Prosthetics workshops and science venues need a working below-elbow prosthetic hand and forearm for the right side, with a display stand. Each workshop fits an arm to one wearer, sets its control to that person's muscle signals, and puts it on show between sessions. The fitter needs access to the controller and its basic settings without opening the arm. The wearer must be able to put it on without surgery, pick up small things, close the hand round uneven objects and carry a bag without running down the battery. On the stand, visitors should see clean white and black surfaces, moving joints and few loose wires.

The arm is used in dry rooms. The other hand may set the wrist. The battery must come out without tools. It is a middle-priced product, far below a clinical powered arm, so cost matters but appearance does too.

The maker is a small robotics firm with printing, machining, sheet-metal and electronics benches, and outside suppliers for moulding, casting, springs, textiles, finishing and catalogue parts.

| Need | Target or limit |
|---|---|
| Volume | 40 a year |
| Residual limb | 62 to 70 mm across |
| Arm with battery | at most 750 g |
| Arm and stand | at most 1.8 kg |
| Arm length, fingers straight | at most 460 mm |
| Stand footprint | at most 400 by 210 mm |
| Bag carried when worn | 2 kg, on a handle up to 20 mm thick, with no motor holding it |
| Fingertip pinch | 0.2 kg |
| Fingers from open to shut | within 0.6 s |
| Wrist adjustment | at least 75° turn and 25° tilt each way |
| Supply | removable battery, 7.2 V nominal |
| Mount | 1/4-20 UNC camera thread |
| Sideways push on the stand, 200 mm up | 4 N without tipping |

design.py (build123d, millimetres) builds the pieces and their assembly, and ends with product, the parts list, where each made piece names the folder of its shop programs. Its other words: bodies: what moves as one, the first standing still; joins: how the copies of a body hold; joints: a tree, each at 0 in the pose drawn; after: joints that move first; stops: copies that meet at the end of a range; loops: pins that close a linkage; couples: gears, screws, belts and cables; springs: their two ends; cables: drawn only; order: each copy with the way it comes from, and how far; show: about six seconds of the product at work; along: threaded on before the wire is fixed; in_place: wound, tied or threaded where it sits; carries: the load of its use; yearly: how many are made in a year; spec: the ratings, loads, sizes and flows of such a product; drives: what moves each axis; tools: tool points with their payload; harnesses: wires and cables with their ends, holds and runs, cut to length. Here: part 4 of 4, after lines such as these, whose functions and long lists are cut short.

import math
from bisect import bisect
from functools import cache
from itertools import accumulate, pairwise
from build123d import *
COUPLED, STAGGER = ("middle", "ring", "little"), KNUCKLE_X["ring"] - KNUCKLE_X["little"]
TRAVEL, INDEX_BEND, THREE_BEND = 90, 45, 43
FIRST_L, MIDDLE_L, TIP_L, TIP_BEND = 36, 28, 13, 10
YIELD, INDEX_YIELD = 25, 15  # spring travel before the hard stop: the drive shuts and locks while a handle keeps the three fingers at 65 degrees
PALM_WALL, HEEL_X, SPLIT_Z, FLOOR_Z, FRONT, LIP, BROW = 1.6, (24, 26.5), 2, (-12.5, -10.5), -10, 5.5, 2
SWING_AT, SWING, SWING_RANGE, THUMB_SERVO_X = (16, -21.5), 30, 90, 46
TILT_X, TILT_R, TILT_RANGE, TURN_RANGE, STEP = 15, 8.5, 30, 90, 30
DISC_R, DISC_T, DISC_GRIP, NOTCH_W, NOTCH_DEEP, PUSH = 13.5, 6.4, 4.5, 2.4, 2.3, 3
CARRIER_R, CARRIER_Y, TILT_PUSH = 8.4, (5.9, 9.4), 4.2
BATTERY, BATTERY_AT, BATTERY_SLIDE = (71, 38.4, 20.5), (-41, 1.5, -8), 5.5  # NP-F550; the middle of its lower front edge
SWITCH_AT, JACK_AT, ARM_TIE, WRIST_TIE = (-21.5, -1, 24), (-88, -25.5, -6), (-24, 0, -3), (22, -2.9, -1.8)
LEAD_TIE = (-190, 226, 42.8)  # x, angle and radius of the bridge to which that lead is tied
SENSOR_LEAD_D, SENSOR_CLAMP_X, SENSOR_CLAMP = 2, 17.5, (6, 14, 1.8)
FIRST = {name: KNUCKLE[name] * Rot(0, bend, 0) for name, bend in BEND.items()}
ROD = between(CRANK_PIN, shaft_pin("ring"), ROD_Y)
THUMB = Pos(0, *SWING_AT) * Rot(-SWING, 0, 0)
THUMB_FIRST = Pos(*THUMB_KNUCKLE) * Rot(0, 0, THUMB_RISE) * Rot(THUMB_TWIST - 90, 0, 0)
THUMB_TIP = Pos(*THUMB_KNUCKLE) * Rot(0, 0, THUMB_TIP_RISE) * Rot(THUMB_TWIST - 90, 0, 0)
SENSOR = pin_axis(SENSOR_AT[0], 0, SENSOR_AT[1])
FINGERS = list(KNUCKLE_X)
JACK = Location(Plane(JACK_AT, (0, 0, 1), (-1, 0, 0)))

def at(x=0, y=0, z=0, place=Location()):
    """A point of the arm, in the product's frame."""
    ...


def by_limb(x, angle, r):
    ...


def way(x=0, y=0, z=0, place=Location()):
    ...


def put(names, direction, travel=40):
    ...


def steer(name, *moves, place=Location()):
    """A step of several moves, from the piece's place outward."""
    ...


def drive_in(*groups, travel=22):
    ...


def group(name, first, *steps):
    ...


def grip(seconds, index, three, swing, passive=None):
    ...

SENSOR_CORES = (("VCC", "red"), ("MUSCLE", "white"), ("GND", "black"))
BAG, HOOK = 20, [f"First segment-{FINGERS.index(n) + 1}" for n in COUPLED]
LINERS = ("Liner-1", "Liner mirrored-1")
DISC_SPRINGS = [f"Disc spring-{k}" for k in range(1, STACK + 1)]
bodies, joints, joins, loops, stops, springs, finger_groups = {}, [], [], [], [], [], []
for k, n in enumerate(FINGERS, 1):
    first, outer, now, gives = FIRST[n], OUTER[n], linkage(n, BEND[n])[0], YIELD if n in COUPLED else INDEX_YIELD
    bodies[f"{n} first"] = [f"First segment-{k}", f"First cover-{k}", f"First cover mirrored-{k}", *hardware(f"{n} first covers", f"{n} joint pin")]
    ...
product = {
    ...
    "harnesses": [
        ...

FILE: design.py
        {"name": "Wrist", "after": "Tilt cap-1",
         "ends": {"power": {"board": "Main board-1", "ref": "J4"}, "sense": {"board": "Main board-1", "ref": "J5"},
                  **{pole: {"on": "Contact block-1", "by": "solder", "at": at(8, side * 14.3, 4, Pos(*BATTERY_AT)), "out": way(y=-side)} for pole, side in (("plus", 1), ("minus", -1))},
                  **{lug: {"on": "Power switch-1", "by": "solder", "at": at(-1.4, y, -14, Pos(*SWITCH_AT)), "out": way(-1)} for lug, y in (("feed", 2.5), ("switched", -2.5))},
                  "jack": {"on": "Sensor jack-1", "by": "solder", "at": at(z=-16, place=JACK), "out": way(1), "row": way(z=1), "pitch": 2.5}},
         "holds": {"palm": {"tie": "Palm frame-1", "at": at(z=1.8, place=Pos(*WRIST_TIE)), "along": way(-1)},
                   "arm": {"tie": "Forearm frame-1", "at": at(z=1.8, place=Pos(*ARM_TIE)), "along": way(-1)}},
         "runs": [["power", 28, "palm", 48, "arm", 18, "minus"], ["sense", 29, "palm"], ["arm", 28, at(-34, -2.5, 5), "switched"],
                  ["arm", 65, at(-34, -16, 2), at(-46, -23.5, -1), "jack"], ["plus", 25, "feed"]],
         "wires": [["BAT", "plus.1", "feed.1", "AWG22 red silicone", 2], ["VSW", "switched.1", "power.1", "AWG22 red silicone", 2],
                   ["GND", "minus.1", "power.2", "AWG22 black silicone", 2],
                   *([net, f"sense.{k}", f"jack.{k}", f"AWG28 {colour} silicone", 0.02] for k, (net, colour) in enumerate(SENSOR_CORES, 1))]},
        {"name": "Sensor lead", "after": "@sensor",
         "ends": {"plug": {"on": "Sensor jack-1", "drawn": "Sensor plug-1", "by": "jack", "at": at(z=24.5, place=JACK), "out": way(-1), "after": "@socket"},
                  "jacket": {"by": "strip", "at": at(SENSOR_CLAMP_X - 4, 0, SENSOR_CLAMP[2], SENSOR), "along": way(-1)},
                  "pads": {"board": "Sensor board-1", "ref": "J1", "out": way(y=-1), "after": "Sensor board-1"}},
         "holds": {"mouth": {"tie": "Socket-1", "at": by_limb(LEAD_TIE[0], LEAD_TIE[1] - 3.3, LEAD_TIE[2] - 0.9), "along": way(-1)},
                   "clamp": {"by": "Sensor clamp-1", "after": "Sensor clamp-1", "at": at(SENSOR_CLAMP_X, 0, SENSOR_CLAMP[2], SENSOR), "along": way(-1)}},
         # Tied at the socket's mouth, the lead follows the sensor in a loop: the limb comes out 130, and clears the shell after 95
         "runs": [["plug", 90, at(-126, -32, -7.5), by_limb(-137, 202, 36), by_limb(-150, 209, 40), by_limb(-166, 217, 41.7), "mouth", 120,
                   by_limb(-199, 223, 41.7), by_limb(-206, 213, 41.5), by_limb(-198, 203, 41), by_limb(-175, 205, 41), by_limb(-155, 205, 39), by_limb(-146, 192, 38), by_limb(-156, 180, 39.3), "clamp", 4, "jacket"], ["jacket", 10, "pads"]],
         "cables": [{"kind": "3x0.05 cable", "d": SENSOR_LEAD_D, "from": "plug", "to": "jacket",
                     "cores": [[net, str(k), str(k), colour, 0.02] for k, (net, colour) in enumerate(SENSOR_CORES, 1)]}],
         "wires": [[net, f"jacket.{k}", f"pads.{4 - k}", f"AWG30 {colour}", 0.02] for k, (net, colour) in enumerate(SENSOR_CORES, 1)]},
    ],
    "order": [
        *finger_groups,
        group("index drive", ["Index servo-1", "Index servo output-1"], put("Index horn-1", way(y=1)), put("Index pinion-1", way(y=1)), *drive_in("pinion")),
        group("index and middle", "@middle", put("@index", way(y=1))),
        group("thumb tip", "Thumb core-1", put("Thumb back-1", way(z=1, place=THUMB * THUMB_FIRST)),
              put("Thumb nail-1", way(z=1, place=THUMB * THUMB_TIP)), *drive_in("thumb back", "thumb nail"), put("Thumb pad-1", way(0.3, 0, -1, THUMB * THUMB_TIP))),
        group("thumb", ["Thumb servo-1", "Thumb servo output-1"], put("Micro horn-2", way(1)), put("Thumb bracket-1", way(1)), *drive_in("thumb horn", travel=40),
              put("@thumb tip", way(z=1, place=THUMB)), put("Thumb belly-1", way(-0.33, 0, -1, THUMB * THUMB_FIRST)), *drive_in("thumb belly"),
              *(put(name, way(z=1, place=THUMB)) for name in (*DISC_SPRINGS, "Thumb cap-1")), *drive_in("thumb hub"), *drive_in("thumb cap")),
        group("crank and rod", "Rod-1", put("Crank-1", way(-1, 0, 1, ROD)), put("Crank pin-1", way(y=-1))),
        group("crank plate", "Crank plate-1", put("Crank sleeve-1", way(y=-1)), put("@crank and rod", way(y=-1))),
        group("finger drive", ["Finger servo-1", "Finger servo output-1"], put("Micro horn-1", way(y=1)), *drive_in("crank")),
        group("hand", "Palm frame-1", put("@index drive", way(z=1)), *drive_in("index servo", travel=10),
              *(put(f"@{n}", way(1), 60) for n in ("index and middle", "ring", "little")), *drive_in(*(f"{n} base" for n in FINGERS)),
              put("Palm shell-1", way(z=-1), 80), *drive_in("palm shell", travel=35),
              put("Shaft web-1", way(z=1)), put("Middle shaft pin-1", way(y=-1), 60), put("@crank plate", way(z=1)), *drive_in("crank plate", travel=10),
              put("Short web-1", way(z=1)), put("Ring shaft pin-1", way(y=-1), 50), put("Little shaft pin-1", way(y=-1)),
              steer("@finger drive", (0, -4.6, 0), (0, 0, 40)), *drive_in("finger servo"),
              put("@thumb", way(-1, 0, -3), 60), *drive_in("thumb servo"), steer("Pivot pin-1", (13, 0, 0), (0, 0, -60)),
              put("Main board-1", way(z=1)), *drive_in("board"), put("Lead clamp-1", way(z=1)), *drive_in("lead clamp"), put("Pin carrier-1", way(-1))),
        group("push button", "Tilt button-1", put("Lock stem-1", way(y=1))),
        group("sensor", "Sensor case-1", put("Sensor board-1", way(y=1)), *drive_in("sensor board"), put("Sensor clamp-1", way(y=-1)), *drive_in("sensor clamp"),
              put("Sensor foam-1", way(y=1)), {"put": ["Sensor band-1"], "in_place": "threaded"}),
        group("socket", "Socket-1", *(put(liner, way(-1), 70) for liner in LINERS), {"put": ["Socket strap-1"], "in_place": "threaded"},
              {"put": ["Tongue-1"], "along": "Socket strap-1"}, put("Tongue pad-1", way(-1), 70), put("@sensor", way(-1), 60)),
        group("hatch", "Battery hatch-1", put(["Magnet-3", "Magnet-4"], way(z=-1))),
        group("stand", "Base plate-1", put("Post-1", [0, 0, 1]), put("Post screw-1", [0, 0, -1]), put(["Ball head body-1", "Ball head stud-1"], [0, 0, 1])),
        {"put": ["Wrist cuff-1"]}, put("Tripod insert-1", way(y=-1)), put("Wrist yoke-1", way(1)), put("Index disc-1", way(-1)), *drive_in("index disc"),
        put("Lock slider-1", way(-1)), put(["Lock spring-1", "Lock spring-2"], way(-1)), put("Forearm frame-1", way(-1)), *drive_in("cuff"),
        put(["Magnet-1", "Magnet-2"], way(z=1)), steer("Contact block-1", (-12, 0, 0), (0, 0, 50)), *drive_in("contacts", travel=40), put("Power switch-1", way(z=1)),
        steer("Sensor jack-1", (6, 0, 0), (0, -30, 0)), steer("Jack nut-1", (-4, 0, 0), (0, -30, 0)), steer("Sensor plug-1", (-15, 0, 0), (0, -30, 0)),
        put("@hand", way(1)), *drive_in("wrist pin"), *drive_in("wrist pin lock", "lock pins"), put("Tilt cap-1", way(y=1)), *drive_in("tilt cap"),
        put("Tilt spring-1", way(y=1)), put("@push button", way(y=1)),
        put([f"Button cap-{k}" for k in range(1, 5)], way(z=1)), put("Back cover-1", way(z=1)), *drive_in("back cover"),
        put("Lower shell-1", way(y=-1), 70), steer("@socket", (-1, 1.5, 0), (-110, 0, 0)), *drive_in("socket", travel=110), put("End pad-1", way(-1), 110),
        put("Upper shell-1", way(y=1), 70), *drive_in("seam", "forearm back"),
        steer("Battery-1", (-BATTERY_SLIDE, 0, 0), (0, 0, 60)), put("@hatch", way(z=1)), put("@stand", way(y=-1), 20),
    ],
    "show": [
        grip(1.0, 1, 1, 1),  # open
        grip(0.6, 55, 55, 1),
        grip(0.5, 55, TRAVEL, 1, {"middle yield": -YIELD, "ring yield": -YIELD / 2}),  # round a tapered handle each finger stops by itself, and the crank locks
        grip(0.4, 84, TRAVEL, 1),  # power grip
        grip(0.3, 70, 88, 1),
        grip(0.4, 70, 88, 30),  # lateral grip
        grip(0.7, 10, 1, 30),
        grip(0.4, 10, 1, 68),
        grip(0.6, 50, 1, 68),  # pinch
        grip(0.5, 30, 20, 45, {"turn lock": PUSH, "tilt lock": TILT_PUSH}),
        grip(0.8, 30, 20, 45, {"wrist turn": 2 * STEP, "wrist tilt": -STEP}),  # the other hand sets the wrist
        grip(0.8, INDEX_BEND, THREE_BEND, SWING),
        grip(0.2, INDEX_BEND, THREE_BEND, SWING, {"turn lock": 0, "tilt lock": 0}),
    ],
    "spec": {"grams": 650 + 950, "volts": 7.2, "mates": [["Tripod insert-1", "1/4-20"]],  # grams: the arm with its battery, and an estimate for the stand
             "loads": [*({"on": "Palm frame-1", "newtons": BAG, "way": way(*pull), "at": at(85, 3, FLOOR_Z[0])} for pull in ((1, 0, 0), (0, 0, 1))),
                       *({"on": finger, "newtons": round(BAG / len(HOOK), 1), "way": way(1), "at": at(FIRST_L, place=FIRST[n])} for finger, n in zip(HOOK, COUPLED))]},
}
